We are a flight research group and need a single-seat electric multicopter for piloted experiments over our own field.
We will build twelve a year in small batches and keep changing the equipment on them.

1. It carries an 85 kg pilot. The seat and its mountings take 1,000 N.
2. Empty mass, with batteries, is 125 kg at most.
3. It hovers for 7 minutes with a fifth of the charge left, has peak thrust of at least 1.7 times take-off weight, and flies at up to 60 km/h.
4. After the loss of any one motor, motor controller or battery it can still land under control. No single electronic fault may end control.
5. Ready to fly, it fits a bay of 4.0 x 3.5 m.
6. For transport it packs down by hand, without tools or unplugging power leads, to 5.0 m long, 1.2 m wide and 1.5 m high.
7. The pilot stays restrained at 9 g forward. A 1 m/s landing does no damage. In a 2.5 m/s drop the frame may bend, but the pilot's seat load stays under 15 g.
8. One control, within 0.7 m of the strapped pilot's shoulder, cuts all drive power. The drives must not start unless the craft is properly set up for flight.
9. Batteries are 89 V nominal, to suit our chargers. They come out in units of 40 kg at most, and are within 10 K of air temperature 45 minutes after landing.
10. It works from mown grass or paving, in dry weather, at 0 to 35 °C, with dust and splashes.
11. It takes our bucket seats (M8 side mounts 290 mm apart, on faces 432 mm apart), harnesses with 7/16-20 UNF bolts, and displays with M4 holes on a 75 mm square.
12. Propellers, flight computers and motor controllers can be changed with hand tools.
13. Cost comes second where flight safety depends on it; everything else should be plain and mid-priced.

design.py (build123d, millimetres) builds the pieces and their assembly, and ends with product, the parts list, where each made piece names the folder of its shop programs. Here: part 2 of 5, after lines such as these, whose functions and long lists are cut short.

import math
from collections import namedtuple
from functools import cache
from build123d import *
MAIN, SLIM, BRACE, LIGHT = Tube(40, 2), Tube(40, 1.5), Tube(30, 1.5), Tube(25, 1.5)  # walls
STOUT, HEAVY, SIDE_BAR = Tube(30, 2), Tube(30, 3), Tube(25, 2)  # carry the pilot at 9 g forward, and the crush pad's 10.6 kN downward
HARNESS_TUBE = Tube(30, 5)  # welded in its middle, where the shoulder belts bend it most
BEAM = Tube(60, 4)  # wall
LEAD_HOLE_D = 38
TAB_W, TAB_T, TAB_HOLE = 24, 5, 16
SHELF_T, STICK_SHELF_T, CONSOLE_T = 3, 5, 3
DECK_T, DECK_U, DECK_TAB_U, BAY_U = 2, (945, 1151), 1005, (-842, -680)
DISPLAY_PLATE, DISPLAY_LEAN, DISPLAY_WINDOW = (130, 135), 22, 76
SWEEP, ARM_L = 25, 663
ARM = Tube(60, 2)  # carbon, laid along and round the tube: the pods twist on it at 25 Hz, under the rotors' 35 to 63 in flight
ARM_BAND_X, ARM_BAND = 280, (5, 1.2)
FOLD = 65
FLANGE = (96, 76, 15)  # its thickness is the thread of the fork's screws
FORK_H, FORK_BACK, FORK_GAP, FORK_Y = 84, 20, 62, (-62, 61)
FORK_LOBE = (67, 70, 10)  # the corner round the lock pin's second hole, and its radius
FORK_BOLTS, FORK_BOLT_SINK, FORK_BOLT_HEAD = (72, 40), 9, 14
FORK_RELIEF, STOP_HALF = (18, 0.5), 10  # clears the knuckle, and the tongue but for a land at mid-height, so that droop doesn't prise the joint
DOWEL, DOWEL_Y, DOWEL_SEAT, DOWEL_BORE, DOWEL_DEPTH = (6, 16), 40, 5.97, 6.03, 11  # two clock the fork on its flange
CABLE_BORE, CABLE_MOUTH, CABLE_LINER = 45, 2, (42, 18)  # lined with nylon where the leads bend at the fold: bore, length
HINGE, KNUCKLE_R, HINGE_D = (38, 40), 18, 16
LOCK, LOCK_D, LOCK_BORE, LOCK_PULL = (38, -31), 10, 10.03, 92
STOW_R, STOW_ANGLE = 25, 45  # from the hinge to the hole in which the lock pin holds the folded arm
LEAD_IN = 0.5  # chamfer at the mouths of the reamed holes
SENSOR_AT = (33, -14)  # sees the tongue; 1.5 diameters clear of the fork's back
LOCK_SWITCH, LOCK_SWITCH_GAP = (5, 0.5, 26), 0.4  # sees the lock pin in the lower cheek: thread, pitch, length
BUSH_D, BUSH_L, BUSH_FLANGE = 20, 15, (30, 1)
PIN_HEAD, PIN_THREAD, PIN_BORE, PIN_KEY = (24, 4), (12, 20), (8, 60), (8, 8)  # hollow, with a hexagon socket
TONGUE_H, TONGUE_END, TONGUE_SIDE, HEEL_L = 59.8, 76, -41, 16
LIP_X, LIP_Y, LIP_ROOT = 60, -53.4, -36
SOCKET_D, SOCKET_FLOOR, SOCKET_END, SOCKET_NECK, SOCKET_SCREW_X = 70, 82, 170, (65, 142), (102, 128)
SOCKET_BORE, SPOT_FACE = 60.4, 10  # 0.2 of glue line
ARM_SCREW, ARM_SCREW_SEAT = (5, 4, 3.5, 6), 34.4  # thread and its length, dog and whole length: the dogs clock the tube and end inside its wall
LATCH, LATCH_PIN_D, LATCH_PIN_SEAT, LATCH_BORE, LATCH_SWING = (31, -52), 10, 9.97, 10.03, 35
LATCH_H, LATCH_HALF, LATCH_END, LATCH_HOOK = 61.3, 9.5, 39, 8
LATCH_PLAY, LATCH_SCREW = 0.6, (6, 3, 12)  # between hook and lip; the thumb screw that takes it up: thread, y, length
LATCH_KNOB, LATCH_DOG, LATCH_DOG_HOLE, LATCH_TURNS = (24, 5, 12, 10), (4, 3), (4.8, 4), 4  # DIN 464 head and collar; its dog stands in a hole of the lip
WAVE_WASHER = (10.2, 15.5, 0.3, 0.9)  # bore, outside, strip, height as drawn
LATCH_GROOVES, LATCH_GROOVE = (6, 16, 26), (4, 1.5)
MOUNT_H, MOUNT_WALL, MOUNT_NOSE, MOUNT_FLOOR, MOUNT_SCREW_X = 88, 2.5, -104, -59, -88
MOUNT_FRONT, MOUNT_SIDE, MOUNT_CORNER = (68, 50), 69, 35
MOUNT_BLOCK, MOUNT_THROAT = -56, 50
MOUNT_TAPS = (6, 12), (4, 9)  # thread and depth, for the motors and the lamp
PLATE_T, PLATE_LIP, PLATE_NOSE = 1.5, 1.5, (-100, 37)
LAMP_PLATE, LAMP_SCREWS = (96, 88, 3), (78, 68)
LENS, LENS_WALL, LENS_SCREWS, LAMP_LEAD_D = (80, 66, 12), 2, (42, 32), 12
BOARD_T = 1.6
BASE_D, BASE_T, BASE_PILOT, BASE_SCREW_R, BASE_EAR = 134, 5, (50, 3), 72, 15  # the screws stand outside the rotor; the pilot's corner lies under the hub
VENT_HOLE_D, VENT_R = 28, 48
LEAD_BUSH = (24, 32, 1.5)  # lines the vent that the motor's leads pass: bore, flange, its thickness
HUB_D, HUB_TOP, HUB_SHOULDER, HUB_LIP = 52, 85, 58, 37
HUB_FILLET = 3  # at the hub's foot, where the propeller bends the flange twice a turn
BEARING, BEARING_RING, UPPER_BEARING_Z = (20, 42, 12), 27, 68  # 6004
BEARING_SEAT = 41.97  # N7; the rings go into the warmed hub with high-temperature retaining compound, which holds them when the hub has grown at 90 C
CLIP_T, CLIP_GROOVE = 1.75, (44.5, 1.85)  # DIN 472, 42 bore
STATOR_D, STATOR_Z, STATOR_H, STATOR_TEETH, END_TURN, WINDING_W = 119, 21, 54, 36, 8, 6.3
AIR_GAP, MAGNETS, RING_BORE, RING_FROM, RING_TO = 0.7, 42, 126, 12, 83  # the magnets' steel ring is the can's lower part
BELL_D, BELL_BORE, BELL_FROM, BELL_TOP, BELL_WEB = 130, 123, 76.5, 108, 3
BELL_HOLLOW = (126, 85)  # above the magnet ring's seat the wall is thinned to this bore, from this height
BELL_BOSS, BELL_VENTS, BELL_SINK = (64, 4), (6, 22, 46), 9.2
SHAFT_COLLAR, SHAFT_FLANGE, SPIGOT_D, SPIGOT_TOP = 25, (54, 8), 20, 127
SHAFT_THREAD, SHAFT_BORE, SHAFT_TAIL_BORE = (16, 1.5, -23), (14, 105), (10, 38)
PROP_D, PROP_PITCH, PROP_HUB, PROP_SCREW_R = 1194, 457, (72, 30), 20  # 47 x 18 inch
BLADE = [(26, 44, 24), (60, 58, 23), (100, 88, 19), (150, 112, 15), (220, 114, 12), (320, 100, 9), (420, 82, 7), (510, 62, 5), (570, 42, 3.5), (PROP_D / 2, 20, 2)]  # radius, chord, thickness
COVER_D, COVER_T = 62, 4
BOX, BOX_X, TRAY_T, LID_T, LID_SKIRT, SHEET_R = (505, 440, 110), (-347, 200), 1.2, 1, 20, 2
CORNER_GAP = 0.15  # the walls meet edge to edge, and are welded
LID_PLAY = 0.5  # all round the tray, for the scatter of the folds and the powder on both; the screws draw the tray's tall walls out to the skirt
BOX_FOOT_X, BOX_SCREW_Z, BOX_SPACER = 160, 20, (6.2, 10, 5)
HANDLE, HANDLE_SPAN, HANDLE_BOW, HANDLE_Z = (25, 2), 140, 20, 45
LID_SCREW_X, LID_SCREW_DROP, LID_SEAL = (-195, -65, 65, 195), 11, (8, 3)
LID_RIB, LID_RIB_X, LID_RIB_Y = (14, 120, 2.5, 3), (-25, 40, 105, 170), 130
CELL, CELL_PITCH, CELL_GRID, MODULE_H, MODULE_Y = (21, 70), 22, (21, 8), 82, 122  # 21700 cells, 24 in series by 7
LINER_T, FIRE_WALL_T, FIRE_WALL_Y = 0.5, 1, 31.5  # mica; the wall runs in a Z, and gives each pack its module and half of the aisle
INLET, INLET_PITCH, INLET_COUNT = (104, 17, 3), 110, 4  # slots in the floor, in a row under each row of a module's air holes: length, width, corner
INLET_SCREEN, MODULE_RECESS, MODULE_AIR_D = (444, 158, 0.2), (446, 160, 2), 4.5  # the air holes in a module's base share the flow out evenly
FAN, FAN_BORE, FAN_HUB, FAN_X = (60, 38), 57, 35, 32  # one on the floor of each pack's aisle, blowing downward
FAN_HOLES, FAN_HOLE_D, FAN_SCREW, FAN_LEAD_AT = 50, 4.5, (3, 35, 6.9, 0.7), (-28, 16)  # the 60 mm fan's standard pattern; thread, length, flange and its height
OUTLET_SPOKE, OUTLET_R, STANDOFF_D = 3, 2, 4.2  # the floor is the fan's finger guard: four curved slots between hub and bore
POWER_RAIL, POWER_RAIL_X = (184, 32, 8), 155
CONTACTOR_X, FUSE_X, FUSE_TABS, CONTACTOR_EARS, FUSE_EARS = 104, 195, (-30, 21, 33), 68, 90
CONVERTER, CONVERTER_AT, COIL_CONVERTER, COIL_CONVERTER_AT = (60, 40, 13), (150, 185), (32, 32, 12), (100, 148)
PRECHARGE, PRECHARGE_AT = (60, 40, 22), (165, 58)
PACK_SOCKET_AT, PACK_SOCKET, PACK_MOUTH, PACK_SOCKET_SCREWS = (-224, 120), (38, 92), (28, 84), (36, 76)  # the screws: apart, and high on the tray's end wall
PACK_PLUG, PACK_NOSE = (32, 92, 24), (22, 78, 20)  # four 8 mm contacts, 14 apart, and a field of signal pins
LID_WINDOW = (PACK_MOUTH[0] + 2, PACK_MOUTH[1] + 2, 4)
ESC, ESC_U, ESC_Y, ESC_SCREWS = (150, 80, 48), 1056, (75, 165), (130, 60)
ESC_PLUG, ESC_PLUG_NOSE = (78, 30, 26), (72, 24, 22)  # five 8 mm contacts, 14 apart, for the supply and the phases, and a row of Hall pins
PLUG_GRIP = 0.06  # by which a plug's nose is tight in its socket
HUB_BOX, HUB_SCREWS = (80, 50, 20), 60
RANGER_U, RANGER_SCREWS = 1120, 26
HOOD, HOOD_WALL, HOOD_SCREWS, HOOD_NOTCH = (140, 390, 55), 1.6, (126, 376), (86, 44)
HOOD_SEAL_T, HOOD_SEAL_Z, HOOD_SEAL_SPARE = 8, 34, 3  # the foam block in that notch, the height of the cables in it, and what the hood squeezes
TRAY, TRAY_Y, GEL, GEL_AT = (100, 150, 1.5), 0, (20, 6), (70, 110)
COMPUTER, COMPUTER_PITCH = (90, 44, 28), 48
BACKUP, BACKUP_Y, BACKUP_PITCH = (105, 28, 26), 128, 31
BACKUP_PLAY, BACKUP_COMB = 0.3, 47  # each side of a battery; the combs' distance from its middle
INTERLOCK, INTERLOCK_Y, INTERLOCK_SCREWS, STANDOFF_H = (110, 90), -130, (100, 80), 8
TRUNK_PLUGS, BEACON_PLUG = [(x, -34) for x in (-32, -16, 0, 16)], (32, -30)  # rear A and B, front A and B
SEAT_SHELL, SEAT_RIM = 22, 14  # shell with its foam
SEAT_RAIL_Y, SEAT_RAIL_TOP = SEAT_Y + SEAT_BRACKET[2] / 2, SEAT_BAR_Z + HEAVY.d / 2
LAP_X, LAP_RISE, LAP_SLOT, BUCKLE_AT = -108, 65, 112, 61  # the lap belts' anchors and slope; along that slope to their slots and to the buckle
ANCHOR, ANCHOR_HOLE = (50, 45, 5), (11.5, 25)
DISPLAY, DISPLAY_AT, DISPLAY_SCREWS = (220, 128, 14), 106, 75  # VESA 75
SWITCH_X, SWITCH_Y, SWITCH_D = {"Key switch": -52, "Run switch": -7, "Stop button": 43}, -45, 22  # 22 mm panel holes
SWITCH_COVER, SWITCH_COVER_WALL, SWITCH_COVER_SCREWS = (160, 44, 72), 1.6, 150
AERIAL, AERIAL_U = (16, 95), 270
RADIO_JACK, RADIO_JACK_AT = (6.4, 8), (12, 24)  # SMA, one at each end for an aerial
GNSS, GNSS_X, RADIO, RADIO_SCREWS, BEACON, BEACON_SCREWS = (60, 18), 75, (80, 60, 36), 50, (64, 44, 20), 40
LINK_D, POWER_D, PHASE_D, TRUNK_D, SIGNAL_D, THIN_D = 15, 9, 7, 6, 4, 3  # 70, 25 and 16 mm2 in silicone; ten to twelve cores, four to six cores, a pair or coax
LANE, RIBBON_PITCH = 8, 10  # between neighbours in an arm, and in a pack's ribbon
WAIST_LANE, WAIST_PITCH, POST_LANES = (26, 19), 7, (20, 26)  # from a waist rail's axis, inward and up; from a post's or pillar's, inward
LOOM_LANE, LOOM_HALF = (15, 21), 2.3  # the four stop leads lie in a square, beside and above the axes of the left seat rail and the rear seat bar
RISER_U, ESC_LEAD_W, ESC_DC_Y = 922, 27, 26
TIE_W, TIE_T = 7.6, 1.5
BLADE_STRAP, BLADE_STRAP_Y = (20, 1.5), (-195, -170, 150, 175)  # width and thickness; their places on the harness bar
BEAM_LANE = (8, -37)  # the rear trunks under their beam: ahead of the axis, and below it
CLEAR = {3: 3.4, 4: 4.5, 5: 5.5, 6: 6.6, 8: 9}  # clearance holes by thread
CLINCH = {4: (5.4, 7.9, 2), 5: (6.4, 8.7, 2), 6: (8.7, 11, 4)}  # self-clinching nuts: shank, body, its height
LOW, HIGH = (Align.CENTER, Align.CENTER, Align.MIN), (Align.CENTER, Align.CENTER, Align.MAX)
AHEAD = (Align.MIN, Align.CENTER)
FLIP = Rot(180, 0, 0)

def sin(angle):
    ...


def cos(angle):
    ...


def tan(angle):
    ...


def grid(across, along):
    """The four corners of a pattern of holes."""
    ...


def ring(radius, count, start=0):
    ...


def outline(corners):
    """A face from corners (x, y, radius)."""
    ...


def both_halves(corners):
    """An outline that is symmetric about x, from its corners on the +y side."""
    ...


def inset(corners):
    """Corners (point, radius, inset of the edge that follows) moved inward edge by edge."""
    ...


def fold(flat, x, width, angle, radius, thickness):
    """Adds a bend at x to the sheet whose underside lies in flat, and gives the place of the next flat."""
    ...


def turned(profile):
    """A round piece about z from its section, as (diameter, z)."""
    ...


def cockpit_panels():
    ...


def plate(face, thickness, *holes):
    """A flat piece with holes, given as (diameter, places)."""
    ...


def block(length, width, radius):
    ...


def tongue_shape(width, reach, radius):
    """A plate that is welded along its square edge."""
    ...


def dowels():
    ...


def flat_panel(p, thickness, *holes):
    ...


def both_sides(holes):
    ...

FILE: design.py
def switch_holes():
    return [(x, SWITCH_Y) for x in SWITCH_X.values()]


def cover_screws(y=0):
    return [(k * SWITCH_COVER_SCREWS / 2, y) for k in (-1, 1)]


def make_switch_plate():
    return flat_panel(cockpit_panels()["Switch plate"], CONSOLE_T, (SWITCH_D + 0.3, switch_holes()), (CLEAR[3], cover_screws(SWITCH_Y)))


def make_display_plate():
    return flat_panel(cockpit_panels()["Display plate"], CONSOLE_T, (CLEAR[4], [(x, DISPLAY_AT + y) for x, y in grid(DISPLAY_SCREWS, DISPLAY_SCREWS)]), (DISPLAY_WINDOW, [(0, DISPLAY_AT)]))


# ---------------------------------------------------------------- the fold
def mouths(part, holes, z):
    """The edges of through holes at z and -z."""
    return [e for e in part.edges().filter_by(GeomType.CIRCLE) if e.is_closed and any((e.arc_center - Vector(*at, k * z)).length < 1e-4 for at in holes for k in (-1, 1))]


def fork_relief():
    return block(FORK_RELIEF[0], FORK_GAP, FORK_RELIEF[0] / 2 - 0.5)


def fork_outline():
    back, waist = FLANGE[0] / 2, FORK_BACK - 4
    return outline([(0, -back, 2), (waist, FORK_Y[0], 4), (LATCH[0] + 11, FORK_Y[0], 12), (HINGE[0] + KNUCKLE_R, LOCK[1] - 8, 15), FORK_LOBE, (waist, FORK_Y[1], 4), (0, back, 2)])


def lock_switch_at():
    """Its sensing face, in the fork."""
    return LOCK[0] + LOCK_D / 2 + LOCK_SWITCH_GAP, LOCK[1], -(FORK_H + FORK_GAP) / 4


def stow_hole(back=0):
    """In the fork; turned back by FOLD, in the tongue."""
    return HINGE[0] + STOW_R * cos(STOW_ANGLE - back), HINGE[1] + STOW_R * sin(STOW_ANGLE - back)


def cable_mouth(part):
    return [e for e in part.edges().filter_by(GeomType.CIRCLE) if (e.arc_center - Vector(FORK_BACK, 0, 0)).length < 1e-4]


def drilled(d, depth):
    """A blind hole down from z = 0, with the drill's point."""
    return turned([(0, 0), (d, 0), (d, -depth), (0, -depth - d / 2 / tan(59))])


def make_fork():
    """Dowelled and bolted to the beam's flange; its cheeks carry hinge pin, lock pin, latch and two switches. Either cheek may be the lower one."""
    with BuildPart() as fork:
        with BuildSketch():
            add(fork_outline())
            for at, d in ((HINGE, HINGE_D), (LOCK, LOCK_BORE), (stow_hole(), LOCK_BORE), (LATCH, LATCH_PIN_SEAT), (SENSOR_AT, 8)):
                with Locations(at):
                    Circle(d / 2, mode=Mode.SUBTRACT)
        extrude(amount=FORK_H / 2, both=True)
        with BuildSketch(Plane.YZ.offset(FORK_BACK)):
            Rectangle(3 * FORK_H, FORK_GAP)
        extrude(amount=FORK_H, mode=Mode.SUBTRACT)
        with Locations(Plane.YZ.offset(FORK_BACK)):
            Hole(CABLE_BORE / 2)
            with Locations(*grid(*FORK_BOLTS)):
                CounterBoreHole(CLEAR[8] / 2, FORK_BOLT_HEAD / 2, FORK_BOLT_SINK)
        chamfer(mouths(fork.part, (HINGE, LOCK, stow_hole(), LATCH), FORK_H / 2), LEAD_IN)
        chamfer(cable_mouth(fork.part), CABLE_MOUTH)
        with BuildSketch(Plane.YZ.offset(FORK_BACK)):
            Rectangle(3 * FORK_H, FORK_GAP)
            Rectangle(3 * FORK_H, 2 * STOP_HALF, mode=Mode.SUBTRACT)
            with Locations((HINGE[1], 0)):
                add(fork_relief())
        extrude(amount=-FORK_RELIEF[1], mode=Mode.SUBTRACT)
        with Locations(*spots(Plane((0, 0, 0), x_dir=(0, 1, 0), z_dir=(-1, 0, 0)).location, dowels())):
            add(drilled(DOWEL_BORE, DOWEL_DEPTH), mode=Mode.SUBTRACT)
        with BuildSketch(Plane.YZ.offset(LOCK[0])):
            with Locations(*both_sides([lock_switch_at()[1:]])):
                Circle(LOCK_SWITCH[0] / 2)
        extrude(amount=LOCK_SWITCH[2], mode=Mode.SUBTRACT)
    return fork.part


def tongue_corners():
    """The face at FORK_BACK stops the arm when open, the flat beyond the knuckle when it is folded."""
    knuckle = (FORK_BACK, HINGE[1] + KNUCKLE_R * tan(FOLD / 2))
    reach = KNUCKLE_R * tan(FOLD / 2) + HEEL_L + 3
    heel = (knuckle[0] + reach * sin(FOLD), knuckle[1] + reach * cos(FOLD))
    return [(FORK_BACK, TONGUE_SIDE, 6), (*knuckle, KNUCKLE_R), (*heel, 4), (TONGUE_END, SOCKET_D / 2 + 5, 0), (TONGUE_END, LIP_ROOT, 0),
            (LIP_X, LIP_ROOT, 8.5), (LIP_X, LIP_Y, 0), (LIP_X - 7, LIP_Y, 2), (LIP_X - 19, TONGUE_SIDE, 8.5)]


def make_arm_socket():
    with BuildPart() as socket:
        with BuildSketch():
            add(outline(tongue_corners()))
            for at, d in ((HINGE, BUSH_D), (LOCK, LOCK_BORE), (stow_hole(FOLD), LOCK_BORE)):
                with Locations(at):
                    Circle(d / 2, mode=Mode.SUBTRACT)
        extrude(amount=TONGUE_H / 2, both=True)
        chamfer(mouths(socket.part, (HINGE, LOCK, stow_hole(FOLD)), TONGUE_H / 2), LEAD_IN)
        with BuildSketch(Plane.YZ.offset(TONGUE_END)):
            Circle(SOCKET_D / 2)
        extrude(amount=SOCKET_NECK[1] - TONGUE_END)
        with BuildSketch(Plane.YZ.offset(SOCKET_NECK[1])):
            Circle(SOCKET_NECK[0] / 2)
        extrude(amount=SOCKET_END - SOCKET_NECK[1])
        with Locations(Plane.YZ.offset(SOCKET_END)):
            CounterBoreHole(CABLE_BORE / 2, SOCKET_BORE / 2, SOCKET_END - SOCKET_FLOOR)
        chamfer(socket.edges().group_by(Axis.X)[-1], LEAD_IN)
        chamfer(cable_mouth(socket.part), CABLE_MOUTH)
        for face in (Location(), FLIP):
            with Locations(*[face * Pos(x, 0, SOCKET_D / 2) for x in SOCKET_SCREW_X]):
                CounterBoreHole(ARM_SCREW[0] / 2, SPOT_FACE / 2, SOCKET_D / 2 - ARM_SCREW_SEAT, SOCKET_D / 2)
        with Locations(Plane.YZ.offset(LIP_X).location * Pos(LATCH[1] + LATCH_SCREW[1], 0)):
            add(drilled(*LATCH_DOG_HOLE), mode=Mode.SUBTRACT)
    return socket.part


def latch_corners():
    """About its pivot; the heel meets the fork when the latch stands open."""
    heel = (LATCH[0] - FORK_BACK - LATCH_HALF * sin(LATCH_SWING)) / cos(LATCH_SWING)
    return [(-heel, -LATCH_HALF, 0), (LATCH_END, -LATCH_HALF, 4), (LATCH_END, LATCH_HOOK, 2), (LATCH_HALF, LATCH_HALF - 1, 0), (1 - LATCH_HALF, LATCH_HALF - 1, LATCH_HALF - 1), (1 - LATCH_HALF, -4, 4)]


def make_latch():
    """Swings freely over the tongue's lip. Its thumb screw then enters the lip, which locks it, and draws the tongue onto the fork's land; the knob is also its grip."""
    with BuildPart() as latch:
        with BuildSketch():
            add(outline(latch_corners()))
            Circle(LATCH_BORE / 2, mode=Mode.SUBTRACT)
            with Locations((LATCH_HALF, LIP_Y - LATCH[1])):
                Rectangle(LIP_X + LATCH_PLAY - LATCH[0] - LATCH_HALF, 2 * LATCH_HALF, align=Align.MIN, mode=Mode.SUBTRACT)
            with Locations(*[(x, -LATCH_HALF) for x in LATCH_GROOVES]):
                Rectangle(LATCH_GROOVE[0], 2 * LATCH_GROOVE[1], mode=Mode.SUBTRACT)
        extrude(amount=LATCH_H / 2, both=True)
        chamfer(mouths(latch.part, [(0, 0)], LATCH_H / 2), LEAD_IN)
        with Locations(Plane.YZ.offset(LATCH_END)), Locations((LATCH_SCREW[1], 0)):
            Cylinder(LATCH_SCREW[0] / 2, LATCH_END + LATCH[0] - LIP_X, align=HIGH, mode=Mode.SUBTRACT)
    return latch.part


def make_latch_screw():
    """The origin is on the shoulder that bears on the lip."""
    (thread, _, long), (knob, high, collar, neck), (dog, reach) = LATCH_SCREW, LATCH_KNOB, LATCH_DOG
    top = long + neck + high
    with BuildPart() as screw:
        add(turned([(0, -reach), (dog - 1, -reach), (dog, 0.5 - reach), (dog, 0), (thread, 0), (thread, long), (collar, long), (collar, top - high), (knob, top - high), (knob, top), (0, top)]))
        with Locations((0, 0, top)), PolarLocations(knob / 2 + 0.4, 24):
            Cylinder(1, high, align=HIGH, mode=Mode.SUBTRACT)
    return screw.part


def make_wave_washer():
    # Its bow is drawn as a cone, 0.2 higher than its gap
    bore, outside, strip, high = WAVE_WASHER
    return turned([(bore, -high / 2), (outside, high / 2 - strip), (outside, high / 2), (bore, strip - high / 2)])


def hinge_pin_blank():
    (head, high), (thread, long), d = PIN_HEAD, PIN_THREAD, HINGE_D - 0.05
    shoulder, (bore, deep) = 0.5 - FORK_H, PIN_BORE
    return turned([(bore, high), (head - 2, high), (head, high - 1), (head, 0), (d, 0), (d, shoulder + 1), (d - 2, shoulder), (thread - 2.6, shoulder), (thread - 2.6, shoulder - 3),
                   (thread, shoulder - 3), (thread, shoulder - long + 1.2), (thread - 2.4, shoulder - long), (0, shoulder - long), (0, high - deep - bore / 2 / tan(70)), (bore, high - deep)])


def make_hinge_pin():
    """The origin is under the head. A hexagon key holds it while its lock nut draws the cheeks in until the tongue has no end play."""
    return keyed(hinge_pin_blank(), PIN_HEAD[1], *PIN_KEY)


def make_hinge_bush():
    """Pressed into the tongue, which closes its bore to the hinge's size; its flange is the thrust washer."""
    (flange, thick), outside, bore = BUSH_FLANGE, BUSH_D + 0.06, HINGE_D + 0.03
    return turned([(bore + 1, thick), (flange, thick), (flange, 0), (outside, 0), (outside, 1 - BUSH_L), (outside - 1, -BUSH_L), (bore, -BUSH_L), (bore, thick - 0.5)])


def make_lock_pin():
    # The two sprung balls under the lower cheek, which keep it in until its button is pressed, are left out
    return turned([(0, 24), (7, 24), (7, 20), (22, 20), (22, 16), (14, 12), (14, 4), (18, 2), (18, 0), (LOCK_D - 0.08, 0), (LOCK_D - 0.08, -FORK_H - 6), (LOCK_D - 2, -FORK_H - 8), (0, -FORK_H - 8)])


def make_fold_switch():
    """Inductive, M8 x 1; the sensing face is at the origin."""
    with BuildPart() as switch:
        Cylinder(4, 26, align=HIGH)
        with BuildSketch(Plane.XY.offset(-(FORK_H - FORK_GAP) / 2)):
            RegularPolygon(6.5, 6, major_radius=False)
        extrude(amount=-4)
    return switch.part


def make_lock_switch():
    """Inductive, for steel only; the sensing face is at the origin."""
    with BuildPart() as switch:
        Cylinder(LOCK_SWITCH[0] / 2, LOCK_SWITCH[2], align=LOW)
    return switch.part


def make_cable_liner():
    """The origin is on the face whose mouth it lines."""
    (bore, long), outside, face = CABLE_LINER, CABLE_BORE - 0.1, -FORK_RELIEF[1]
    return turned([(bore, -long), (outside, -long), (outside, -CABLE_MOUTH), (outside + 2 * (CABLE_MOUTH + face), face), (outside + 1, face), (bore + 1, face - 1.5), (bore, face - 4)])


# ---------------------------------------------------------------- arm, motor mount and lamp
def arm_screw_seats():
    """In the arm's frame: above and below the socket, and on both sides of the mount's collar."""
    return [Pos(x, 0, 0) * Rot(turn + half, 0, 0) * Pos(0, 0, ARM_SCREW_SEAT) for x, turn in (*((x, 0) for x in SOCKET_SCREW_X), (ARM_L + MOUNT_SCREW_X, 90)) for half in (0, 180)]


def make_arm_tube():
    length = ARM_L + MOUNT_FLOOR - SOCKET_FLOOR
    with BuildPart() as tube:
        with BuildSketch(Plane.YZ):
            Circle(ARM.d / 2)
            Circle(ARM.d / 2 - ARM.wall, mode=Mode.SUBTRACT)
        extrude(amount=length)
        with Locations(*[Pos(-SOCKET_FLOOR, 0, 0) * seat for seat in arm_screw_seats()]):
            Cylinder(ARM_SCREW[2] / 2, ARM.d / 2, align=HIGH, mode=Mode.SUBTRACT)
    return tube.part


def make_arm_screw():
    thread, long, dog, whole = ARM_SCREW
    with BuildPart() as screw:
        add(button_screw(thread, long))
        Cylinder(dog / 2 - 0.025, whole, align=HIGH)
    return screw.part


def make_arm_band():
    width, thick = ARM_BAND
    with BuildPart() as tie:
        add(annulus(ARM.d, ARM.d + 2 * thick, width))
        with Locations(((ARM.d + thick) / 2, 0, width / 2)):
            Box(4, 7, width + 2, align=(Align.MIN, Align.CENTER, Align.CENTER))
    return tie.part


def mount_corners():
    """Of one half, from the arm's end."""
    x, y = MOUNT_FRONT
    return [(-x, y, 2), (-MOUNT_CORNER, MOUNT_SIDE, 30), (MOUNT_CORNER, MOUNT_SIDE, 30), (x, y, 2)]


def mount_collar():
    """Round, with a flat for each of its screws."""
    with BuildSketch() as collar:
        Circle(SOCKET_D / 2)
        Rectangle(2 * ARM_SCREW_SEAT, 2 * SOCKET_D, mode=Mode.INTERSECT)
    return collar.face()


def mount_room():
    """Leaves a thin wall, a post for each motor screw and the block that takes the arm."""
    side, post, front = MOUNT_SIDE - MOUNT_WALL, BASE_SCREW_R * cos(45) - 5, MOUNT_FRONT[0] - MOUNT_WALL
    return outline(both_halves([(MOUNT_BLOCK, post - 6, 8.5), (-post, post, 6), (9 - post, side, 8.5), (post - 9, side, 8.5), (post, post, 6), (front, post - 17, 8.5)]))


def make_motor_mount():
    with BuildPart() as mount:
        with BuildSketch():
            add(outline(both_halves(mount_corners())))
            add(mount_room(), mode=Mode.SUBTRACT)
        extrude(amount=MOUNT_H / 2, both=True)
        with BuildSketch(Plane.YZ.offset(MOUNT_NOSE)):
            add(mount_collar())
        extrude(amount=-MOUNT_FRONT[0] - MOUNT_NOSE)
        with Locations(*[face * Pos(x, y, MOUNT_H / 2) for face in (Location(), FLIP) for x, y in ring(BASE_SCREW_R, 4, 45)]):
            add(tapped(*MOUNT_TAPS[0]), mode=Mode.SUBTRACT)
        with Locations(Plane((MOUNT_NOSE, 0, 0), z_dir=(-1, 0, 0))):
            CounterBoreHole(MOUNT_THROAT / 2, SOCKET_BORE / 2, MOUNT_FLOOR - MOUNT_NOSE, -MOUNT_NOSE)
        chamfer([e for e in mount.edges().filter_by(GeomType.CIRCLE) if e.is_closed and abs(e.arc_center.X - MOUNT_NOSE) < 1e-4], 1)
        with Locations((MOUNT_SCREW_X, 0, 0)):
            Cylinder(ARM_SCREW[0] / 2, SOCKET_D, rotation=(90, 0, 0), mode=Mode.SUBTRACT)
        with Locations(Plane.YZ.offset(MOUNT_FRONT[0])):
            Hole(LAMP_LEAD_D / 2, 2 * MOUNT_WALL)
            with Locations(*grid(*LENS_SCREWS)):
                Hole(CLEAR[4] / 2, 2 * MOUNT_WALL)
            with Locations(*grid(*LAMP_SCREWS)):
                add(tapped(*MOUNT_TAPS[1]), mode=Mode.SUBTRACT)
    return mount.part


def tapped(thread, depth):
    """A blind tapped hole, with the tap drill's longer bore and point."""
    pitch = {4: 0.7, 6: 1}[thread]
    core, floor = thread - pitch, depth + 3 * pitch
    return turned([(0, 0), (thread, 0), (thread, -depth), (core, -depth), (core, -floor), (0, -floor - core / 2 / tan(70))])


def make_motor_plate():
    """Stands out by a lip, but for the lamp's side, and over the mount's collar."""
    corners = both_halves([(*PLATE_NOSE, 6), *mount_corners()[1:]])
    lipped = inset([(Vector(x, y), r + PLATE_LIP, 0 if k == 3 else -PLATE_LIP) for k, (x, y, r) in enumerate(corners)])
    return plate(outline(lipped), PLATE_T, (BASE_PILOT[0] + 0.5, [(0, 0)]), (VENT_HOLE_D, ring(VENT_R, 4)), (CLEAR[6], ring(BASE_SCREW_R, 4, 45)))


def make_lamp_plate():
    return plate(block(*LAMP_PLATE[:2], 3), LAMP_PLATE[2], (CLEAR[4], grid(*LAMP_SCREWS)), (3, grid(*LENS_SCREWS)), (LAMP_LEAD_D, [(0, 0)]))


def make_lamp_board():
    with BuildPart() as board:
        with BuildSketch():
            SlotOverall(LENS[0] - 2 * LENS_WALL - 1, LENS[1] - 2 * LENS_WALL - 1)
            with Locations(*grid(*LENS_SCREWS)):
                Circle(1.6, mode=Mode.SUBTRACT)
        extrude(amount=BOARD_T)
    return board.part


def make_lens():
    """Its skirt stands on the lamp plate, its four posts on the board."""
    with BuildPart() as lens:
        with BuildSketch():
            SlotOverall(*LENS[:2])
        extrude(amount=LENS[2])
        chamfer(lens.edges().group_by(Axis.Z)[-1], 3)
        with BuildSketch():
            SlotOverall(LENS[0] - 2 * LENS_WALL, LENS[1] - 2 * LENS_WALL)
        extrude(amount=LENS[2] - 3, mode=Mode.SUBTRACT)
        with Locations(*[(x, y, BOARD_T) for x, y in grid(*LENS_SCREWS)]):
            Cylinder(3.5, LENS[2] - BOARD_T - 1, align=LOW)
            Hole(CLEAR[3] / 2)
    return lens.part


# ---------------------------------------------------------------- motor and propeller
def base_outline():
    with BuildSketch() as flange:
        Circle(BASE_D / 2)
        for turn in (45, 135):
            SlotCenterToCenter(2 * BASE_SCREW_R, BASE_EAR, rotation=turn)
        fillet([v for v in flange.vertices() if abs(math.hypot(v.X, v.Y) - BASE_D / 2) < 1e-4], 5.5)
    return flange.face()


def clip_groove_z():
    return UPPER_BEARING_Z + BEARING[2] + CLIP_T - CLIP_GROOVE[1]

def base_blank():
    """One bore takes both bearings, between a lip and a circlip that leaves them no end float; the stator is bonded onto the hub, against a shoulder."""
    (pilot, deep), bore, clip = BASE_PILOT, BEARING_SEAT, clip_groove_z()
    hub, rim = HUB_D - 0.06, 2 * BASE_SCREW_R + BASE_EAR + 1
    with BuildPart() as blank:
        add(turned([(HUB_LIP, -deep), (pilot - 1, -deep), (pilot, 0.5 - deep), (pilot, 0), (rim, 0), (rim, BASE_T), (HUB_SHOULDER, BASE_T), (HUB_SHOULDER, STATOR_Z),
                    (hub, STATOR_Z), (hub, HUB_TOP - 1), (hub - 2, HUB_TOP), (bore + 1, HUB_TOP), (bore, HUB_TOP - 0.5), (bore, clip + CLIP_GROOVE[1]), (CLIP_GROOVE[0], clip + CLIP_GROOVE[1]),
                    (CLIP_GROOVE[0], clip), (bore, clip), (bore, 0), (HUB_LIP, 0)]))
        shoulder = blank.edges().filter_by(GeomType.CIRCLE).filter_by(lambda e: abs(e.radius - HUB_SHOULDER / 2) < 1e-4)
        fillet(shoulder.sort_by(Axis.Z)[0], HUB_FILLET)
    return blank.part


def make_motor_base():
    with BuildPart() as base:
        add(base_blank())
        with BuildSketch():
            add(base_outline())
        extrude(amount=HUB_TOP, both=True, mode=Mode.INTERSECT)
        with PolarLocations(VENT_R, 4):
            Hole(VENT_HOLE_D / 2)
        with PolarLocations(BASE_SCREW_R, 4, 45):
            Hole(CLEAR[6] / 2)
    return base.part


def make_motor_shaft():
    (thread, pitch, tip), (flange, thick), seat, collar = SHAFT_THREAD, SHAFT_FLANGE, BEARING[0] + 0.01, UPPER_BEARING_Z + BEARING[2]
    top, spigot, relief, floor = BELL_TOP - BELL_WEB, SPIGOT_D - 0.03, thread - 1.6 * pitch, SPIGOT_TOP - SHAFT_BORE[1]
    tail, deep = SHAFT_TAIL_BORE
    with BuildPart() as shaft:
        add(turned([(0, tip + deep + tail / 2 / tan(70)), (tail, tip + deep), (tail, tip), (thread - 2, tip), (thread, tip + 1), (thread, -2), (relief, -2), (relief, 1), (seat - 1, 1), (seat, 1.5), (seat, collar), (SHAFT_COLLAR, collar), (SHAFT_COLLAR, top - thick),
                    (flange, top - thick), (flange, top), (spigot, top), (spigot, SPIGOT_TOP - 1), (spigot - 2, SPIGOT_TOP), (SHAFT_BORE[0], SPIGOT_TOP), (SHAFT_BORE[0], floor), (0, floor - SHAFT_BORE[0] / 2 / tan(70))]))
        with Locations((0, 0, top)), PolarLocations(PROP_SCREW_R, 4, 45):
            Hole(4, thick)
        with Locations((0, 0, top)), PolarLocations(PROP_SCREW_R, 2):
            Hole(2, thick)
    return shaft.part


def spacer(bore, outside):
    length = UPPER_BEARING_Z - BEARING[2]
    return turned([(bore, 0), (outside - 0.6, 0), (outside, 0.3), (outside, length - 0.3), (outside - 0.6, length), (bore, length)])


def make_inner_spacer():
    return spacer(BEARING[0] + 0.25, SHAFT_COLLAR - 0.5)


def make_outer_spacer():
    return spacer(HUB_LIP + 2, BEARING[1] - 0.2)


def make_bell():
    """Bonded into the magnet ring, and screwed to the shaft's flange, so that the rotor stays whole when the propeller comes off."""
    web, spigot, (boss, high), (hollow, above) = BELL_TOP - BELL_WEB, RING_BORE - 0.08, BELL_BOSS, BELL_HOLLOW
    with BuildPart() as bell:
        add(turned([(BELL_BORE, BELL_FROM), (spigot - 1, BELL_FROM), (spigot, BELL_FROM + 0.5), (spigot, RING_TO), (BELL_D - 1, RING_TO), (BELL_D, RING_TO + 0.5), (BELL_D, BELL_TOP - 2), (BELL_D - 4, BELL_TOP),
                    (boss, BELL_TOP), (boss, BELL_TOP + high), (SPIGOT_D, BELL_TOP + high), (SPIGOT_D, web + LEAD_IN), (SPIGOT_D + 2 * LEAD_IN, web), (hollow, web), (hollow, above), (BELL_BORE, above)]))
        with Locations((0, 0, BELL_TOP + high)):
            with PolarLocations(PROP_SCREW_R, 4, 45):
                Hole(CLEAR[8] / 2, high + BELL_WEB)
            with PolarLocations(PROP_SCREW_R, 2):
                CounterSinkHole(CLEAR[4] / 2, BELL_SINK / 2, high + BELL_WEB, 90)
            with PolarLocations(BELL_VENTS[2], BELL_VENTS[0]):
                Hole(BELL_VENTS[1] / 2, high + BELL_WEB)
    return bell.part


def make_stator():
    """A laminated stack on a light hub, with a coil on each tooth."""
    root, tip = STATOR_D / 2 - 19, STATOR_D / 2 - 2
    with BuildPart() as stator:
        with BuildSketch():
            Circle(STATOR_D / 2)
            Circle(HUB_D / 2, mode=Mode.SUBTRACT)
            with PolarLocations(STATOR_D / 2, STATOR_TEETH, 180 / STATOR_TEETH):
                Rectangle(8, 2.5, mode=Mode.SUBTRACT)
        extrude(amount=STATOR_H)
        chamfer(stator.edges().filter_by(GeomType.CIRCLE).filter_by(lambda e: e.is_closed), LEAD_IN)
        with Locations((0, 0, STATOR_H / 2)), PolarLocations((root + tip) / 2, STATOR_TEETH):
            Box(tip - root, WINDING_W, STATOR_H + 2 * END_TURN)
    return stator.part


def make_magnet_ring():
    bore = STATOR_D / 2 + AIR_GAP
    with BuildPart() as rotor:
        add(turned([(RING_BORE, RING_FROM), (BELL_D - 1, RING_FROM), (BELL_D, RING_FROM + 0.5), (BELL_D, RING_TO - 0.5), (BELL_D - 1, RING_TO), (RING_BORE, RING_TO)]))
        with BuildSketch(Plane.XY.offset(STATOR_Z - 1)):
            Circle(RING_BORE / 2 + 0.5)
            Circle(bore, mode=Mode.SUBTRACT)
            with PolarLocations(bore, MAGNETS):
                Rectangle(RING_BORE - 2 * bore - 1, 2, mode=Mode.SUBTRACT)
        extrude(amount=STATOR_H + 2)
    return rotor.part


def make_lead_bush():
    """The origin is under its flange."""
    (bore, flange, thick), outside, long = LEAD_BUSH, VENT_HOLE_D - 0.1, BASE_T + PLATE_T
    return turned([(bore, -long), (outside - 1, -long), (outside, 0.5 - long), (outside, 0), (flange, 0), (flange, thick), (bore + 2, thick), (bore, thick - 1)])


def annulus(bore, outside, height):
    return turned([(bore, 0), (outside, 0), (outside, height), (bore, height)])


def make_bearing_inner():
    bore, _, width = BEARING
    return turned([(bore, 0.6), (bore + 1.2, 0), (BEARING_RING, 0), (BEARING_RING, width), (bore + 1.2, width), (bore, width - 0.6)])


def make_bearing_outer():
    """With its seals."""
    _, outside, width = BEARING
    half = [(BEARING_RING + 0.1, 0.3), (35, 0.3), (35, 0), (outside - 1.2, 0), (outside, 0.6)]
    return turned([*half, *((d, width - z) for d, z in half[::-1])])


def make_circlip():
    with BuildPart() as clip:
        with BuildSketch():
            Circle(CLIP_GROOVE[0] / 2)
            with Locations((0.8, 0)):
                Circle(CLIP_GROOVE[0] / 2 - 3.3, mode=Mode.SUBTRACT)
            Rectangle(CLIP_GROOVE[0], 10, align=AHEAD, mode=Mode.SUBTRACT)
        extrude(amount=CLIP_T)
    return clip.part


def blade_section(radius, chord, thick, hand):
    """A cambered aerofoil at the helix angle of its radius; it rounds off and flattens toward the hub."""
    blend = min(1, (radius - BLADE[0][0]) / (BLADE[3][0] - BLADE[0][0]))
    twist = math.degrees(math.atan(PROP_PITCH / (2 * math.pi * max(radius, BLADE[3][0])))) * blend
    skins = []
    for skin in (1, -1):
        points = []
        for s in (0, 0.03, 0.12, 0.3, 0.55, 0.8, 1):
            half = blend * 1.3 * math.sqrt(s) * (1 - s) + (1 - blend) * math.sqrt(s * (1 - s)) + 0.03 * s
            forward, up = chord * (0.5 - 0.1 * blend - s), skin * thick * half + 0.14 * blend * chord * s * (1 - s)
            points.append(Vector(radius, hand * (forward * cos(twist) - up * sin(twist)), forward * sin(twist) + up * cos(twist)))
        skins.append(points)
    return Wire([*(Edge.make_spline(points, parameters=list(range(7))) for points in skins), Edge.make_line(skins[0][-1], skins[1][-1])])


def propeller(hand):
    """Two blades; hand 1 lifts when it turns counter-clockwise, seen from above."""
    blade = Solid.make_loft([blade_section(*row, hand) for row in BLADE])
    with BuildPart() as prop:
        Cylinder(PROP_HUB[0] / 2, PROP_HUB[1])
        with PolarLocations(0, 2):
            add(blade)
        Hole(SPIGOT_D / 2 + 0.02)
        with PolarLocations(PROP_SCREW_R, 4, 45):
            Hole(4.2)
    return prop.part


def make_ccw_propeller():
    return propeller(1)


def make_cw_propeller():
    return propeller(-1)


def make_propeller_plate():
    return plate(Face(Wire.make_circle(COVER_D / 2)), COVER_T, (CLEAR[8], ring(PROP_SCREW_R, 4, 45)), (12, [(0, 0)]))


# ---------------------------------------------------------------- battery boxes
def pan(length, width, height, thickness, wall_holes, floor=()):
    """A sheet with four walls bent up; wall_holes (wall's heading, diameter, along it, height), floor holds (face, places) to cut out."""
    bend = SHEET_R + thickness
    with BuildPart() as sheet:
        with BuildSketch():
            Rectangle(length - 2 * bend, width - 2 * bend)
            for face, places in floor:
                with Locations(*places):
                    add(face, mode=Mode.SUBTRACT)
        extrude(amount=thickness)
        for turn, reach, span in ((0, length, width), (90, width, length), (180, length, width), (270, width, length)):
            wall = fold(Rot(0, 0, turn), reach / 2 - bend, span - 2 * bend, 90, SHEET_R, thickness)
            with BuildSketch(wall):
                Rectangle(height - bend, span - 2 * (thickness + CORNER_GAP), align=AHEAD)
                for d, x, z in (hole[1:] for hole in wall_holes if hole[0] == turn):
                    with Locations((z - bend, x)):
                        Circle(d / 2, mode=Mode.SUBTRACT)
            extrude(amount=thickness)
    return sheet.part


def socket_screws():
    return [side * PACK_SOCKET_AT[1] + k * PACK_SOCKET_SCREWS[0] / 2 for side in (-1, 1) for k in (-1, 1)]


def inlet_slots():
    return both_sides([(slot.position.X, MODULE_Y + slot.position.Y) for slot in GridLocations(INLET_PITCH, CELL_PITCH, INLET_COUNT, CELL_GRID[1] - 1)])


def fan_outlet():
    with BuildSketch() as slots:
        Circle(FAN_BORE / 2)
        Circle(FAN_HUB / 2, mode=Mode.SUBTRACT)
        with PolarLocations(0, 2, angular_range=180):
            Rectangle(FAN[0], OUTLET_SPOKE, mode=Mode.SUBTRACT)
        fillet(slots.vertices(), OUTLET_R)
    return slots.sketch


def fan_screws():
    """The two corners that a driver reaches past the module's link."""
    return [(k * FAN_HOLES / 2, k * FAN_HOLES / 2) for k in (-1, 1)]


def make_battery_tray():
    """All its openings are in the floor: cooling air comes in under the modules and leaves under the fans, and so would a failing cell's gas, away from the pilot."""
    fans = ring(FAN_X, 2)
    sides = [*((CLINCH[6][0], k * BOX_FOOT_X, BOX_SCREW_Z) for k in (-1, 1)), *((CLINCH[4][0], x, BOX[2] + LID_T - LID_SCREW_DROP) for x in LID_SCREW_X)]
    return pan(*BOX, TRAY_T, [*((turn, *hole) for turn in (90, 270) for hole in sides), *((turn, CLINCH[5][0], k * HANDLE_SPAN / 2, HANDLE_Z) for turn in (0, 180) for k in (-1, 1)),
                              *((180, CLEAR[4], y, PACK_SOCKET_SCREWS[1]) for y in socket_screws())],
               [(block(*INLET), inlet_slots()), (fan_outlet(), fans), (Face(Wire.make_circle(STANDOFF_D / 2)), [(x + a, y + b) for x, y in fans for a, b in fan_screws()])])


def lid_pan():
    return pan(*(size + 2 * (LID_PLAY + LID_T) for size in BOX[:2]), LID_SKIRT + SHEET_R, LID_T, [(turn, CLEAR[4], x, LID_SCREW_DROP + SHEET_R) for turn in (90, 270) for x in LID_SCREW_X],
               [(block(*LID_WINDOW), both_sides([PACK_SOCKET_AT]))])


def lid_ribs():
    return both_sides([(x, LID_RIB_Y) for x in LID_RIB_X])


def make_battery_lid():
    """Drawn upside down. The screws through its skirt hold it down on its seal; it lifts off the sockets, which stay in the tray."""
    across, long, high, radius = LID_RIB
    with BuildPart() as rib:
        with BuildSketch():
            RectangleRounded(across + 2 * high, long + 2 * high, radius + high)
        extrude(amount=-high, taper=45)
    with BuildPart() as lid:
        add(lid_pan())
        with Locations(*lid_ribs()):
            add(rib.part)
        with Locations(*[(x, y, LID_T) for x, y in lid_ribs()]):
            add(rib.part, mode=Mode.SUBTRACT)
    return lid.part


def make_lid_seal():
    """Foam tape round the lid, which the tray's rim presses in by a third."""
    width, thick = LID_SEAL
    with BuildPart() as seal:
        with BuildSketch():
            Rectangle(BOX[0] + LID_PLAY, BOX[1] + LID_PLAY)
            Rectangle(BOX[0] - 2 * width, BOX[1] - 2 * width, mode=Mode.SUBTRACT)
        extrude(amount=thick)
        chamfer(seal.faces().sort_by(Axis.Z)[0].outer_wire().edges(), 1)
    return seal.part


def make_box_handle():
    """A strap that stands out from the wall at z = 0."""
    (width, thick), half = HANDLE, HANDLE_SPAN / 2
    line = [(half + 10, thick / 2), (half - 8, thick / 2), (half - 22, HANDLE_BOW - thick / 2)]
    with BuildPart() as handle:
        with BuildSketch(Plane.XZ):
            add(band([*line, *((-x, z) for x, z in line[::-1])], thick))
        extrude(amount=width / 2, both=True)
        with GridLocations(HANDLE_SPAN, 0, 2, 1):
            Hole(2.75)
    return handle.part


def make_lid_liner():
    """Keeps flame off the lid, and a dented lid off the live terminals."""
    with BuildPart() as liner:
        with BuildSketch():
            Rectangle(*(size - 2 * LID_SEAL[0] - 1 for size in BOX[:2]))
            with Locations(*both_sides([PACK_SOCKET_AT])):
                Rectangle(PACK_SOCKET[0] + 4, PACK_SOCKET[1] + 2, mode=Mode.SUBTRACT)
        extrude(amount=LINER_T)
    return liner.part


def mica_wall(start, end, corner_r):
    """Stands on the tray's floor, up to the height at which it presses its seal in by a third."""
    high = BOX[2] - TRAY_T - LINER_T
    return plate(outline([(start, 0, 0), (end, 0, corner_r), (end, high, 0), (start, high, 0)]), FIRE_WALL_T)


def make_fire_wall():
    return mica_wall(-FIRE_WALL_T / 2, BOX[0] / 2 - TRAY_T - 0.1, SHEET_R)


def make_cross_wall():
    half = FIRE_WALL_Y - FIRE_WALL_T / 2
    return mica_wall(-half, half, 0)


def make_wall_seal():
    """Under the liner, along the top of the fire wall; it swells in a fire."""
    width, thick = LID_SEAL
    end = BOX[0] / 2 - width
    return plate(band([(end, FIRE_WALL_Y), (0, FIRE_WALL_Y), (0, -FIRE_WALL_Y), (-end, -FIRE_WALL_Y)], width), thick)


def make_inlet_screen():
    # Keeps grit, grass and sparks out of the module, and is brushed off from below. Its open mesh is drawn as a plain sheet
    return plate(block(*INLET_SCREEN[:2], 2), INLET_SCREEN[2])


def make_pack_fan():
    """Blows toward z = 0, where four struts carry its motor."""
    (side, high), blade_r = FAN, (FAN_HUB + FAN_BORE) / 4 - 2
    with BuildPart() as fan:
        with BuildSketch():
            RectangleRounded(side, side, 4)
            Circle(FAN_BORE / 2, mode=Mode.SUBTRACT)
            with Locations(*grid(FAN_HOLES, FAN_HOLES)):
                Circle(FAN_HOLE_D / 2, mode=Mode.SUBTRACT)
        extrude(amount=high)
        Cylinder(FAN_HUB / 2, high - 1, align=LOW)
        with PolarLocations(0, 2, angular_range=180):
            Box(side - 1, 2, 8, align=LOW)
        with Locations((0, 0, high - 12)), PolarLocations(blade_r, 5):
            Box(12, 16, 1.2, rotation=(45, 0, 0))
    return fan.part


def make_fan_screw():
    d, length, flange, high = FAN_SCREW
    with BuildPart() as screw:
        add(button_screw(d, length))
        add(annulus(d, flange, high))
    return screw.part


def rail_screws():
    return [(x - POWER_RAIL_X + k * ears / 2, 0) for x, ears in ((CONTACTOR_X, CONTACTOR_EARS), (FUSE_X, FUSE_EARS)) for k in (-1, 1)]


def make_power_rail():
    return plate(block(*POWER_RAIL[:2], 6), POWER_RAIL[2], (4, rail_screws()))


def make_cell_module():
    """Stands on the rim of its base. Air jets up between the cells from the holes in that base, and leaves through the gaps at the sides."""
    length, width = (n * CELL_PITCH + 4 for n in CELL_GRID)
    with BuildPart() as module:
        for z in (0, MODULE_H - 10):
            with Locations((0, 0, z)):
                Box(length, width, 10, align=LOW)
        with BuildSketch(Plane.XY.offset(10)):
            with GridLocations(CELL_PITCH, CELL_PITCH, *CELL_GRID):
                Circle(CELL[0] / 2)
        extrude(amount=MODULE_H - 20)
        with Locations(*[(k * 20, -70, MODULE_H) for k in (-1, 1)]):
            Cylinder(7, 16, align=LOW)
        Box(*MODULE_RECESS, align=LOW, mode=Mode.SUBTRACT)
        with BuildSketch():
            with GridLocations(CELL_PITCH, CELL_PITCH, *(n - 1 for n in CELL_GRID)):
                Circle(MODULE_AIR_D / 2)
        extrude(amount=10, mode=Mode.SUBTRACT)
    return module.part


def case(length, width, height, radius=4, holes=(), d=4, depth=8):
    """A bought unit in a plain case, with tapped holes in its underside."""
    with BuildPart() as unit:
        with BuildSketch():
            RectangleRounded(length, width, radius)
        extrude(amount=height)
        chamfer(unit.edges().group_by(Axis.Z)[-1], min(1.5, height / 4))
        if holes:
            with Locations(*holes):
                Cylinder(d / 2, depth, align=LOW, mode=Mode.SUBTRACT)
    return unit.part


def eared(body, ears, width):
    """A bought unit on a foot with two screw holes."""
    with BuildPart() as unit:
        add(plate(block(ears + 11, width, 4), 4, (CLEAR[4], [(k * ears / 2, 0) for k in (-1, 1)])))
        add(body)
    return unit.part


def make_contactor():
    with BuildPart() as can:
        Cylinder(27, 72, align=LOW)
        with GridLocations(26, 0, 2, 1):
            Cylinder(6, 90, align=LOW)
    return eared(can.part, CONTACTOR_EARS, 24)


def make_fuse():
    """One terminal in, and one out behind each of its two fuses."""
    with BuildPart() as holder:
        Box(74, 30, 30, align=LOW)
        with Locations((-4, 0)), GridLocations(0, 15, 1, 2):
            Box(36, 14, 76, align=LOW)
        for x, size in zip(FUSE_TABS, ((12, 16), (8, 12), (8, 12))):
            with Locations((x, 0)):
                Box(*size, 90, align=LOW)
    return eared(holder.part, FUSE_EARS, 30)


def make_precharge_unit():
    return case(*PRECHARGE)


def make_management_board():
    return case(130, 70, 12)


def make_converter():
    return case(*CONVERTER)


def make_coil_converter():
    return case(*COIL_CONVERTER)


def keyed_nose(length, width):
    """Of a plug; one corner is cut off."""
    x, y = length / 2, width / 2
    return outline([(-x, -y, 2), (x, -y, 2), (x, y - 6, 0), (x - 6, y, 0), (-x, y, 2)])


def make_pack_socket():
    """Screwed to the tray's end wall; its leads enter from the side, its gasket bears under the lid. The origin is under its mouth, on the box's underside."""
    wall, (apart, high), floor = TRAY_T - BOX[0] / 2 - PACK_SOCKET_AT[0], PACK_SOCKET_SCREWS, TRAY_T + MODULE_H + 2
    with BuildPart() as socket:
        with BuildSketch(Plane.XY.offset(floor)):
            RectangleRounded(*PACK_SOCKET, 4)
        extrude(amount=BOX[2] + SHEET_R - floor)
        with BuildSketch(Plane.XY.offset(BOX[2] + SHEET_R)):
            RectangleRounded(*PACK_MOUTH, 3)
        extrude(amount=3)
        with BuildSketch(Plane.XY.offset(BOX[2] + SHEET_R + 3)):
            add(keyed_nose(*PACK_NOSE[:2]))
        extrude(amount=-PACK_NOSE[2], mode=Mode.SUBTRACT)
        with BuildSketch(Plane.YZ.offset(wall)):
            with Locations((0, high + 9)):
                RectangleRounded(apart + 16, 34, 4)
        extrude(amount=12)
        with BuildSketch(Plane.YZ.offset(wall)):
            with Locations((0, high)), GridLocations(apart, 0, 2, 1):
                Circle(2)
        extrude(amount=8, mode=Mode.SUBTRACT)
    return socket.part


def nosed(body, length, width, deep):
    """A latching plug, whose contacts grip in its socket; the latch is left out"""
    with BuildPart() as plug:
        add(body)
        with BuildSketch():
            add(keyed_nose(length + PLUG_GRIP, width + PLUG_GRIP))
        extrude(amount=0.5 - deep)
    return plug.part


def make_pack_plug():
    return nosed(case(*PACK_PLUG), *PACK_NOSE)


# ---------------------------------------------------------------- controllers and avionics
def esc_socket():
    return Plane((-ESC[0] / 2, 0, ESC_LEAD_W - DECK_T), x_dir=(0, -1, 0), z_dir=(-1, 0, 0)).location


def make_controller():
    with BuildPart() as esc:
        add(case(ESC[0], ESC[1], ESC[2] - 8, holes=grid(*ESC_SCREWS)))
        with Locations((0, 0, ESC[2] - 10)), GridLocations(0, 7, 1, 11):
            Box(ESC[0] - 10, 2, 18, align=LOW)
        with BuildSketch(esc_socket()):
            add(keyed_nose(*ESC_PLUG_NOSE[:2]))
        extrude(amount=-ESC_PLUG_NOSE[2], mode=Mode.SUBTRACT)
    return esc.part


def make_controller_plug():
    return nosed(case(*ESC_PLUG), *ESC_PLUG_NOSE)


def make_bus_hub():
    return case(*HUB_BOX, holes=[(k * HUB_SCREWS / 2, 0) for k in (-1, 1)])


def make_height_sensor():
    with BuildPart() as sensor:
        add(case(22, 40, 16, holes=[(0, k * RANGER_SCREWS / 2) for k in (-1, 1)], d=3))
        with Locations((0, 0, 16)), GridLocations(0, 16, 1, 2):
            Cylinder(6, 4, align=LOW)
    return sensor.part


def make_grommet():
    """A rubber liner that follows the beam's wall round a lead hole."""
    with BuildPart() as grommet:
        with BuildSketch(Plane.YZ):
            Circle(LEAD_HOLE_D / 2)
            Circle(LEAD_HOLE_D / 2 - 2, mode=Mode.SUBTRACT)
        extrude(amount=BEAM.d)
        with BuildSketch(Plane.XZ):
            Circle(BEAM.d / 2 + 2)
            Circle(BEAM.d / 2 - BEAM.wall - 2, mode=Mode.SUBTRACT)
        extrude(amount=BEAM.d, both=True, mode=Mode.INTERSECT)
    return grommet.part


def cable_tie(tube, reach, cable):
    """A band round a tube, and round a cable of that diameter which lies so far from the tube's axis."""
    with BuildPart() as tie:
        with BuildSketch():
            for grow, mode in ((TIE_T, Mode.ADD), (0, Mode.SUBTRACT)):
                big, small, lean = tube.d / 2 + grow, cable / 2 + grow, math.degrees(math.acos((tube.d - cable) / 2 / reach))
                with BuildLine(mode=Mode.PRIVATE) as loop:
                    back = CenterArc((0, 0), big, lean, 360 - 2 * lean)
                    nose = CenterArc((reach, 0), small, -lean, 2 * lean)
                    Line(back @ 1, nose @ 0)
                    Line(nose @ 1, back @ 0)
                make_face(loop.edges(), mode=mode)
        extrude(amount=TIE_W / 2, both=True)
        with Locations((reach + cable / 2 + TIE_T / 2, 0, 0)):
            Box(6, 8, TIE_W + 2, align=(Align.MIN, Align.CENTER, Align.CENTER))
    return tie.part


def make_lead_tie():
    return cable_tie(BRACE, (BRACE.d + POWER_D) / 2 + 4 * RIBBON_PITCH + 1, POWER_D + 6)


def make_rail_tie():
    return cable_tie(MAIN, math.hypot(WAIST_LANE[0] + 2 * WAIST_PITCH, WAIST_LANE[1]), TRUNK_D + 2)


def make_beam_tie():
    return cable_tie(BEAM, math.hypot(*BEAM_LANE), 2 * TRUNK_D + 3)


def make_post_tie():
    return cable_tie(BRACE, POST_LANES[1], SIGNAL_D + 1)


def make_loom_tie():
    return cable_tie(HEAVY, math.hypot(*LOOM_LANE), 3 * LOOM_HALF + SIGNAL_D)


def make_blade_strap():
    """Ties an arm's blades for transport; drawn as it is kept in flight, wound round the harness bar."""
    # Only the inmost of its turns is drawn; all of them make a roll of 53 across
    width, thick = BLADE_STRAP
    return annulus(HARNESS_TUBE.d, HARNESS_TUBE.d + 2 * thick, width)


def make_avionics_hood():
    """Its x lies across the cage. Two combs and two end walls keep the backup batteries on the deck; they lift out once it is off."""
    width, length, height = HOOD
    with BuildPart() as hood:
        with BuildSketch():
            RectangleRounded(length, width, 8)
        extrude(amount=height)
        chamfer(hood.edges().group_by(Axis.Z)[-1], 1)
        with BuildSketch():
            RectangleRounded(length - 2 * HOOD_WALL, width - 2 * HOOD_WALL, 8 - HOOD_WALL)
            with Locations(*grid(*HOOD_SCREWS[::-1])):
                Circle(6.5, mode=Mode.SUBTRACT)
        extrude(amount=height - HOOD_WALL, mode=Mode.SUBTRACT)
        with Locations(*grid(*HOOD_SCREWS[::-1])):
            Cylinder(1.2, 12, align=LOW, mode=Mode.SUBTRACT)
        with Locations(*both_sides([(BACKUP_Y, BACKUP_COMB), (BACKUP_Y, (BACKUP[0] + HOOD_WALL) / 2 + BACKUP_PLAY)])):
            Box(3 * BACKUP_PITCH + HOOD_WALL, HOOD_WALL, height - HOOD_WALL, align=LOW)
        with Locations((BACKUP_Y, 0)), GridLocations(BACKUP_PITCH, 0, 3, 1):
            Box(BACKUP[1] + 2 * BACKUP_PLAY, 2 * (BACKUP_COMB + HOOD_WALL), BACKUP[2], align=LOW, mode=Mode.SUBTRACT)
        with BuildSketch(Plane.YZ.offset(-length / 2)):
            RectangleRounded(HOOD_NOTCH[0], 2 * HOOD_NOTCH[1], 8)
        extrude(amount=HOOD_WALL, mode=Mode.SUBTRACT)
    return hood.part


def make_hood_seal():
    """Foam that fills the hood's notch; the hood squeezes it onto the cables by 30%."""
    blank = tongue_shape(HOOD_NOTCH[0] + 2 * HOOD_SEAL_SPARE, HOOD_NOTCH[1] + HOOD_SEAL_SPARE, 8 + HOOD_SEAL_SPARE)
    return plate(blank, HOOD_SEAL_T, (TRUNK_D, [(x, HOOD_SEAL_Z) for x, _ in TRUNK_PLUGS]), (THIN_D, [(BEACON_PLUG[0], HOOD_SEAL_Z)]))


def make_computer_tray():
    return plate(block(*TRAY[:2], 8), TRAY[2])


def make_gel_pad():
    with BuildPart() as pad:
        Box(GEL[0], GEL[0], GEL[1], align=LOW)
    return pad.part


def make_flight_computer():
    with BuildPart() as computer:
        add(case(*COMPUTER[:2], 14))
        add(case(38, 38, COMPUTER[2]))
    return computer.part


def make_backup_battery():
    return case(*BACKUP)


def make_interlock_board():
    return plate(block(*INTERLOCK, 3), BOARD_T, (3.2, grid(*INTERLOCK_SCREWS)))


def make_standoff():
    return annulus(3, STANDOFF_D, STANDOFF_H)


def make_beacon():
    with BuildPart() as beacon:
        add(case(*BEACON[:2], 10, 15, [(k * BEACON_SCREWS / 2, 0) for k in (-1, 1)]))
        with BuildSketch(Plane.XY.offset(10)):
            SlotOverall(BEACON[0] - 6, BEACON[1] - 8)
        extrude(amount=BEACON[2] - 10)
        fillet(beacon.edges().group_by(Axis.Z)[-1], 8)
    return beacon.part


def make_satellite_antenna():
    return turned([(4, 0), (GNSS[0], 0), (GNSS[0], GNSS[1] - 8), (GNSS[0] - 14, GNSS[1]), (0, GNSS[1]), (0, 8), (4, 8)])


def make_radio():
    (d, long), at = RADIO_JACK, RADIO_JACK_AT
    with BuildPart() as radio:
        add(case(*RADIO, holes=[(k * RADIO_SCREWS / 2, 0) for k in (-1, 1)]))
        with Locations((0, *at)):
            Cylinder(d / 2, RADIO[0] + 2 * long, rotation=(0, 90, 0))
    return radio.part


def make_aerial():
    d, height = AERIAL
    return turned([(0, -TAB_T - 2), (5, -TAB_T - 2), (5, 0), (d, 0), (d, 24), (d - 3, 30), (d - 5, height - 3), (d - 9, height), (0, height)])


# ---------------------------------------------------------------- cockpit
def seat_section(back_x, back_z, rim_x, rim_z, half):
    back, rim = Vector(back_x, 0, back_z), Vector(rim_x, 0, rim_z)
    shape = [(1, 1), (0.99, 0.62), (0.94, 0.28), (0.74, 0.06), (0.38, 0.005)]
    shape = [*shape, (0, 0), *((-y, h) for y, h in shape[::-1])]
    skins = []
    for floor, width in ((back, half), (back + (rim - back).normalized() * SEAT_SHELL, half - SEAT_RIM)):
        skins.append([floor + (rim - floor) * h + Vector(0, width * y, 0) for y, h in shape])
    return Wire([*(Edge.make_spline(points, parameters=list(range(len(shape)))) for points in skins), *(Edge.make_line(skins[0][k], skins[1][k]) for k in (0, -1))])


def even_rows(rows, count):
    """Rows at even steps along the back line, on curves that pass through the given rows and never overshoot them."""
    steps = [math.dist(a[:2], b[:2]) for a, b in zip(rows, rows[1:])]
    rates = [[(v - u) / h for u, v in zip(a, b)] for a, b, h in zip(rows, rows[1:], steps)]
    slopes = [rates[0], *([2 * p * q / (p + q) if p * q > 0 else 0 for p, q in zip(a, b)] for a, b in zip(rates, rates[1:])), rates[-1]]
    for i in range(count):
        s, k = i * sum(steps) / (count - 1), 0
        while k < len(steps) - 1 and s > steps[k]:
            s, k = s - steps[k], k + 1
        t, h = s / steps[k], steps[k]
        yield [(1 + 2 * t) * (1 - t) ** 2 * a + t * (1 - t) ** 2 * h * p + t * t * (3 - 2 * t) * b + t * t * (t - 1) * h * q for a, b, p, q in zip(rows[k], rows[k + 1], slopes[k], slopes[k + 1])]


def lap_plane():
    """Through both lap anchors: x across the cage, y up the belts' slope."""
    return Plane((LAP_X, 0, SEAT_RAIL_TOP + ANCHOR_HOLE[1]), x_dir=(0, 1, 0), z_dir=(sin(LAP_RISE), 0, -cos(LAP_RISE)))
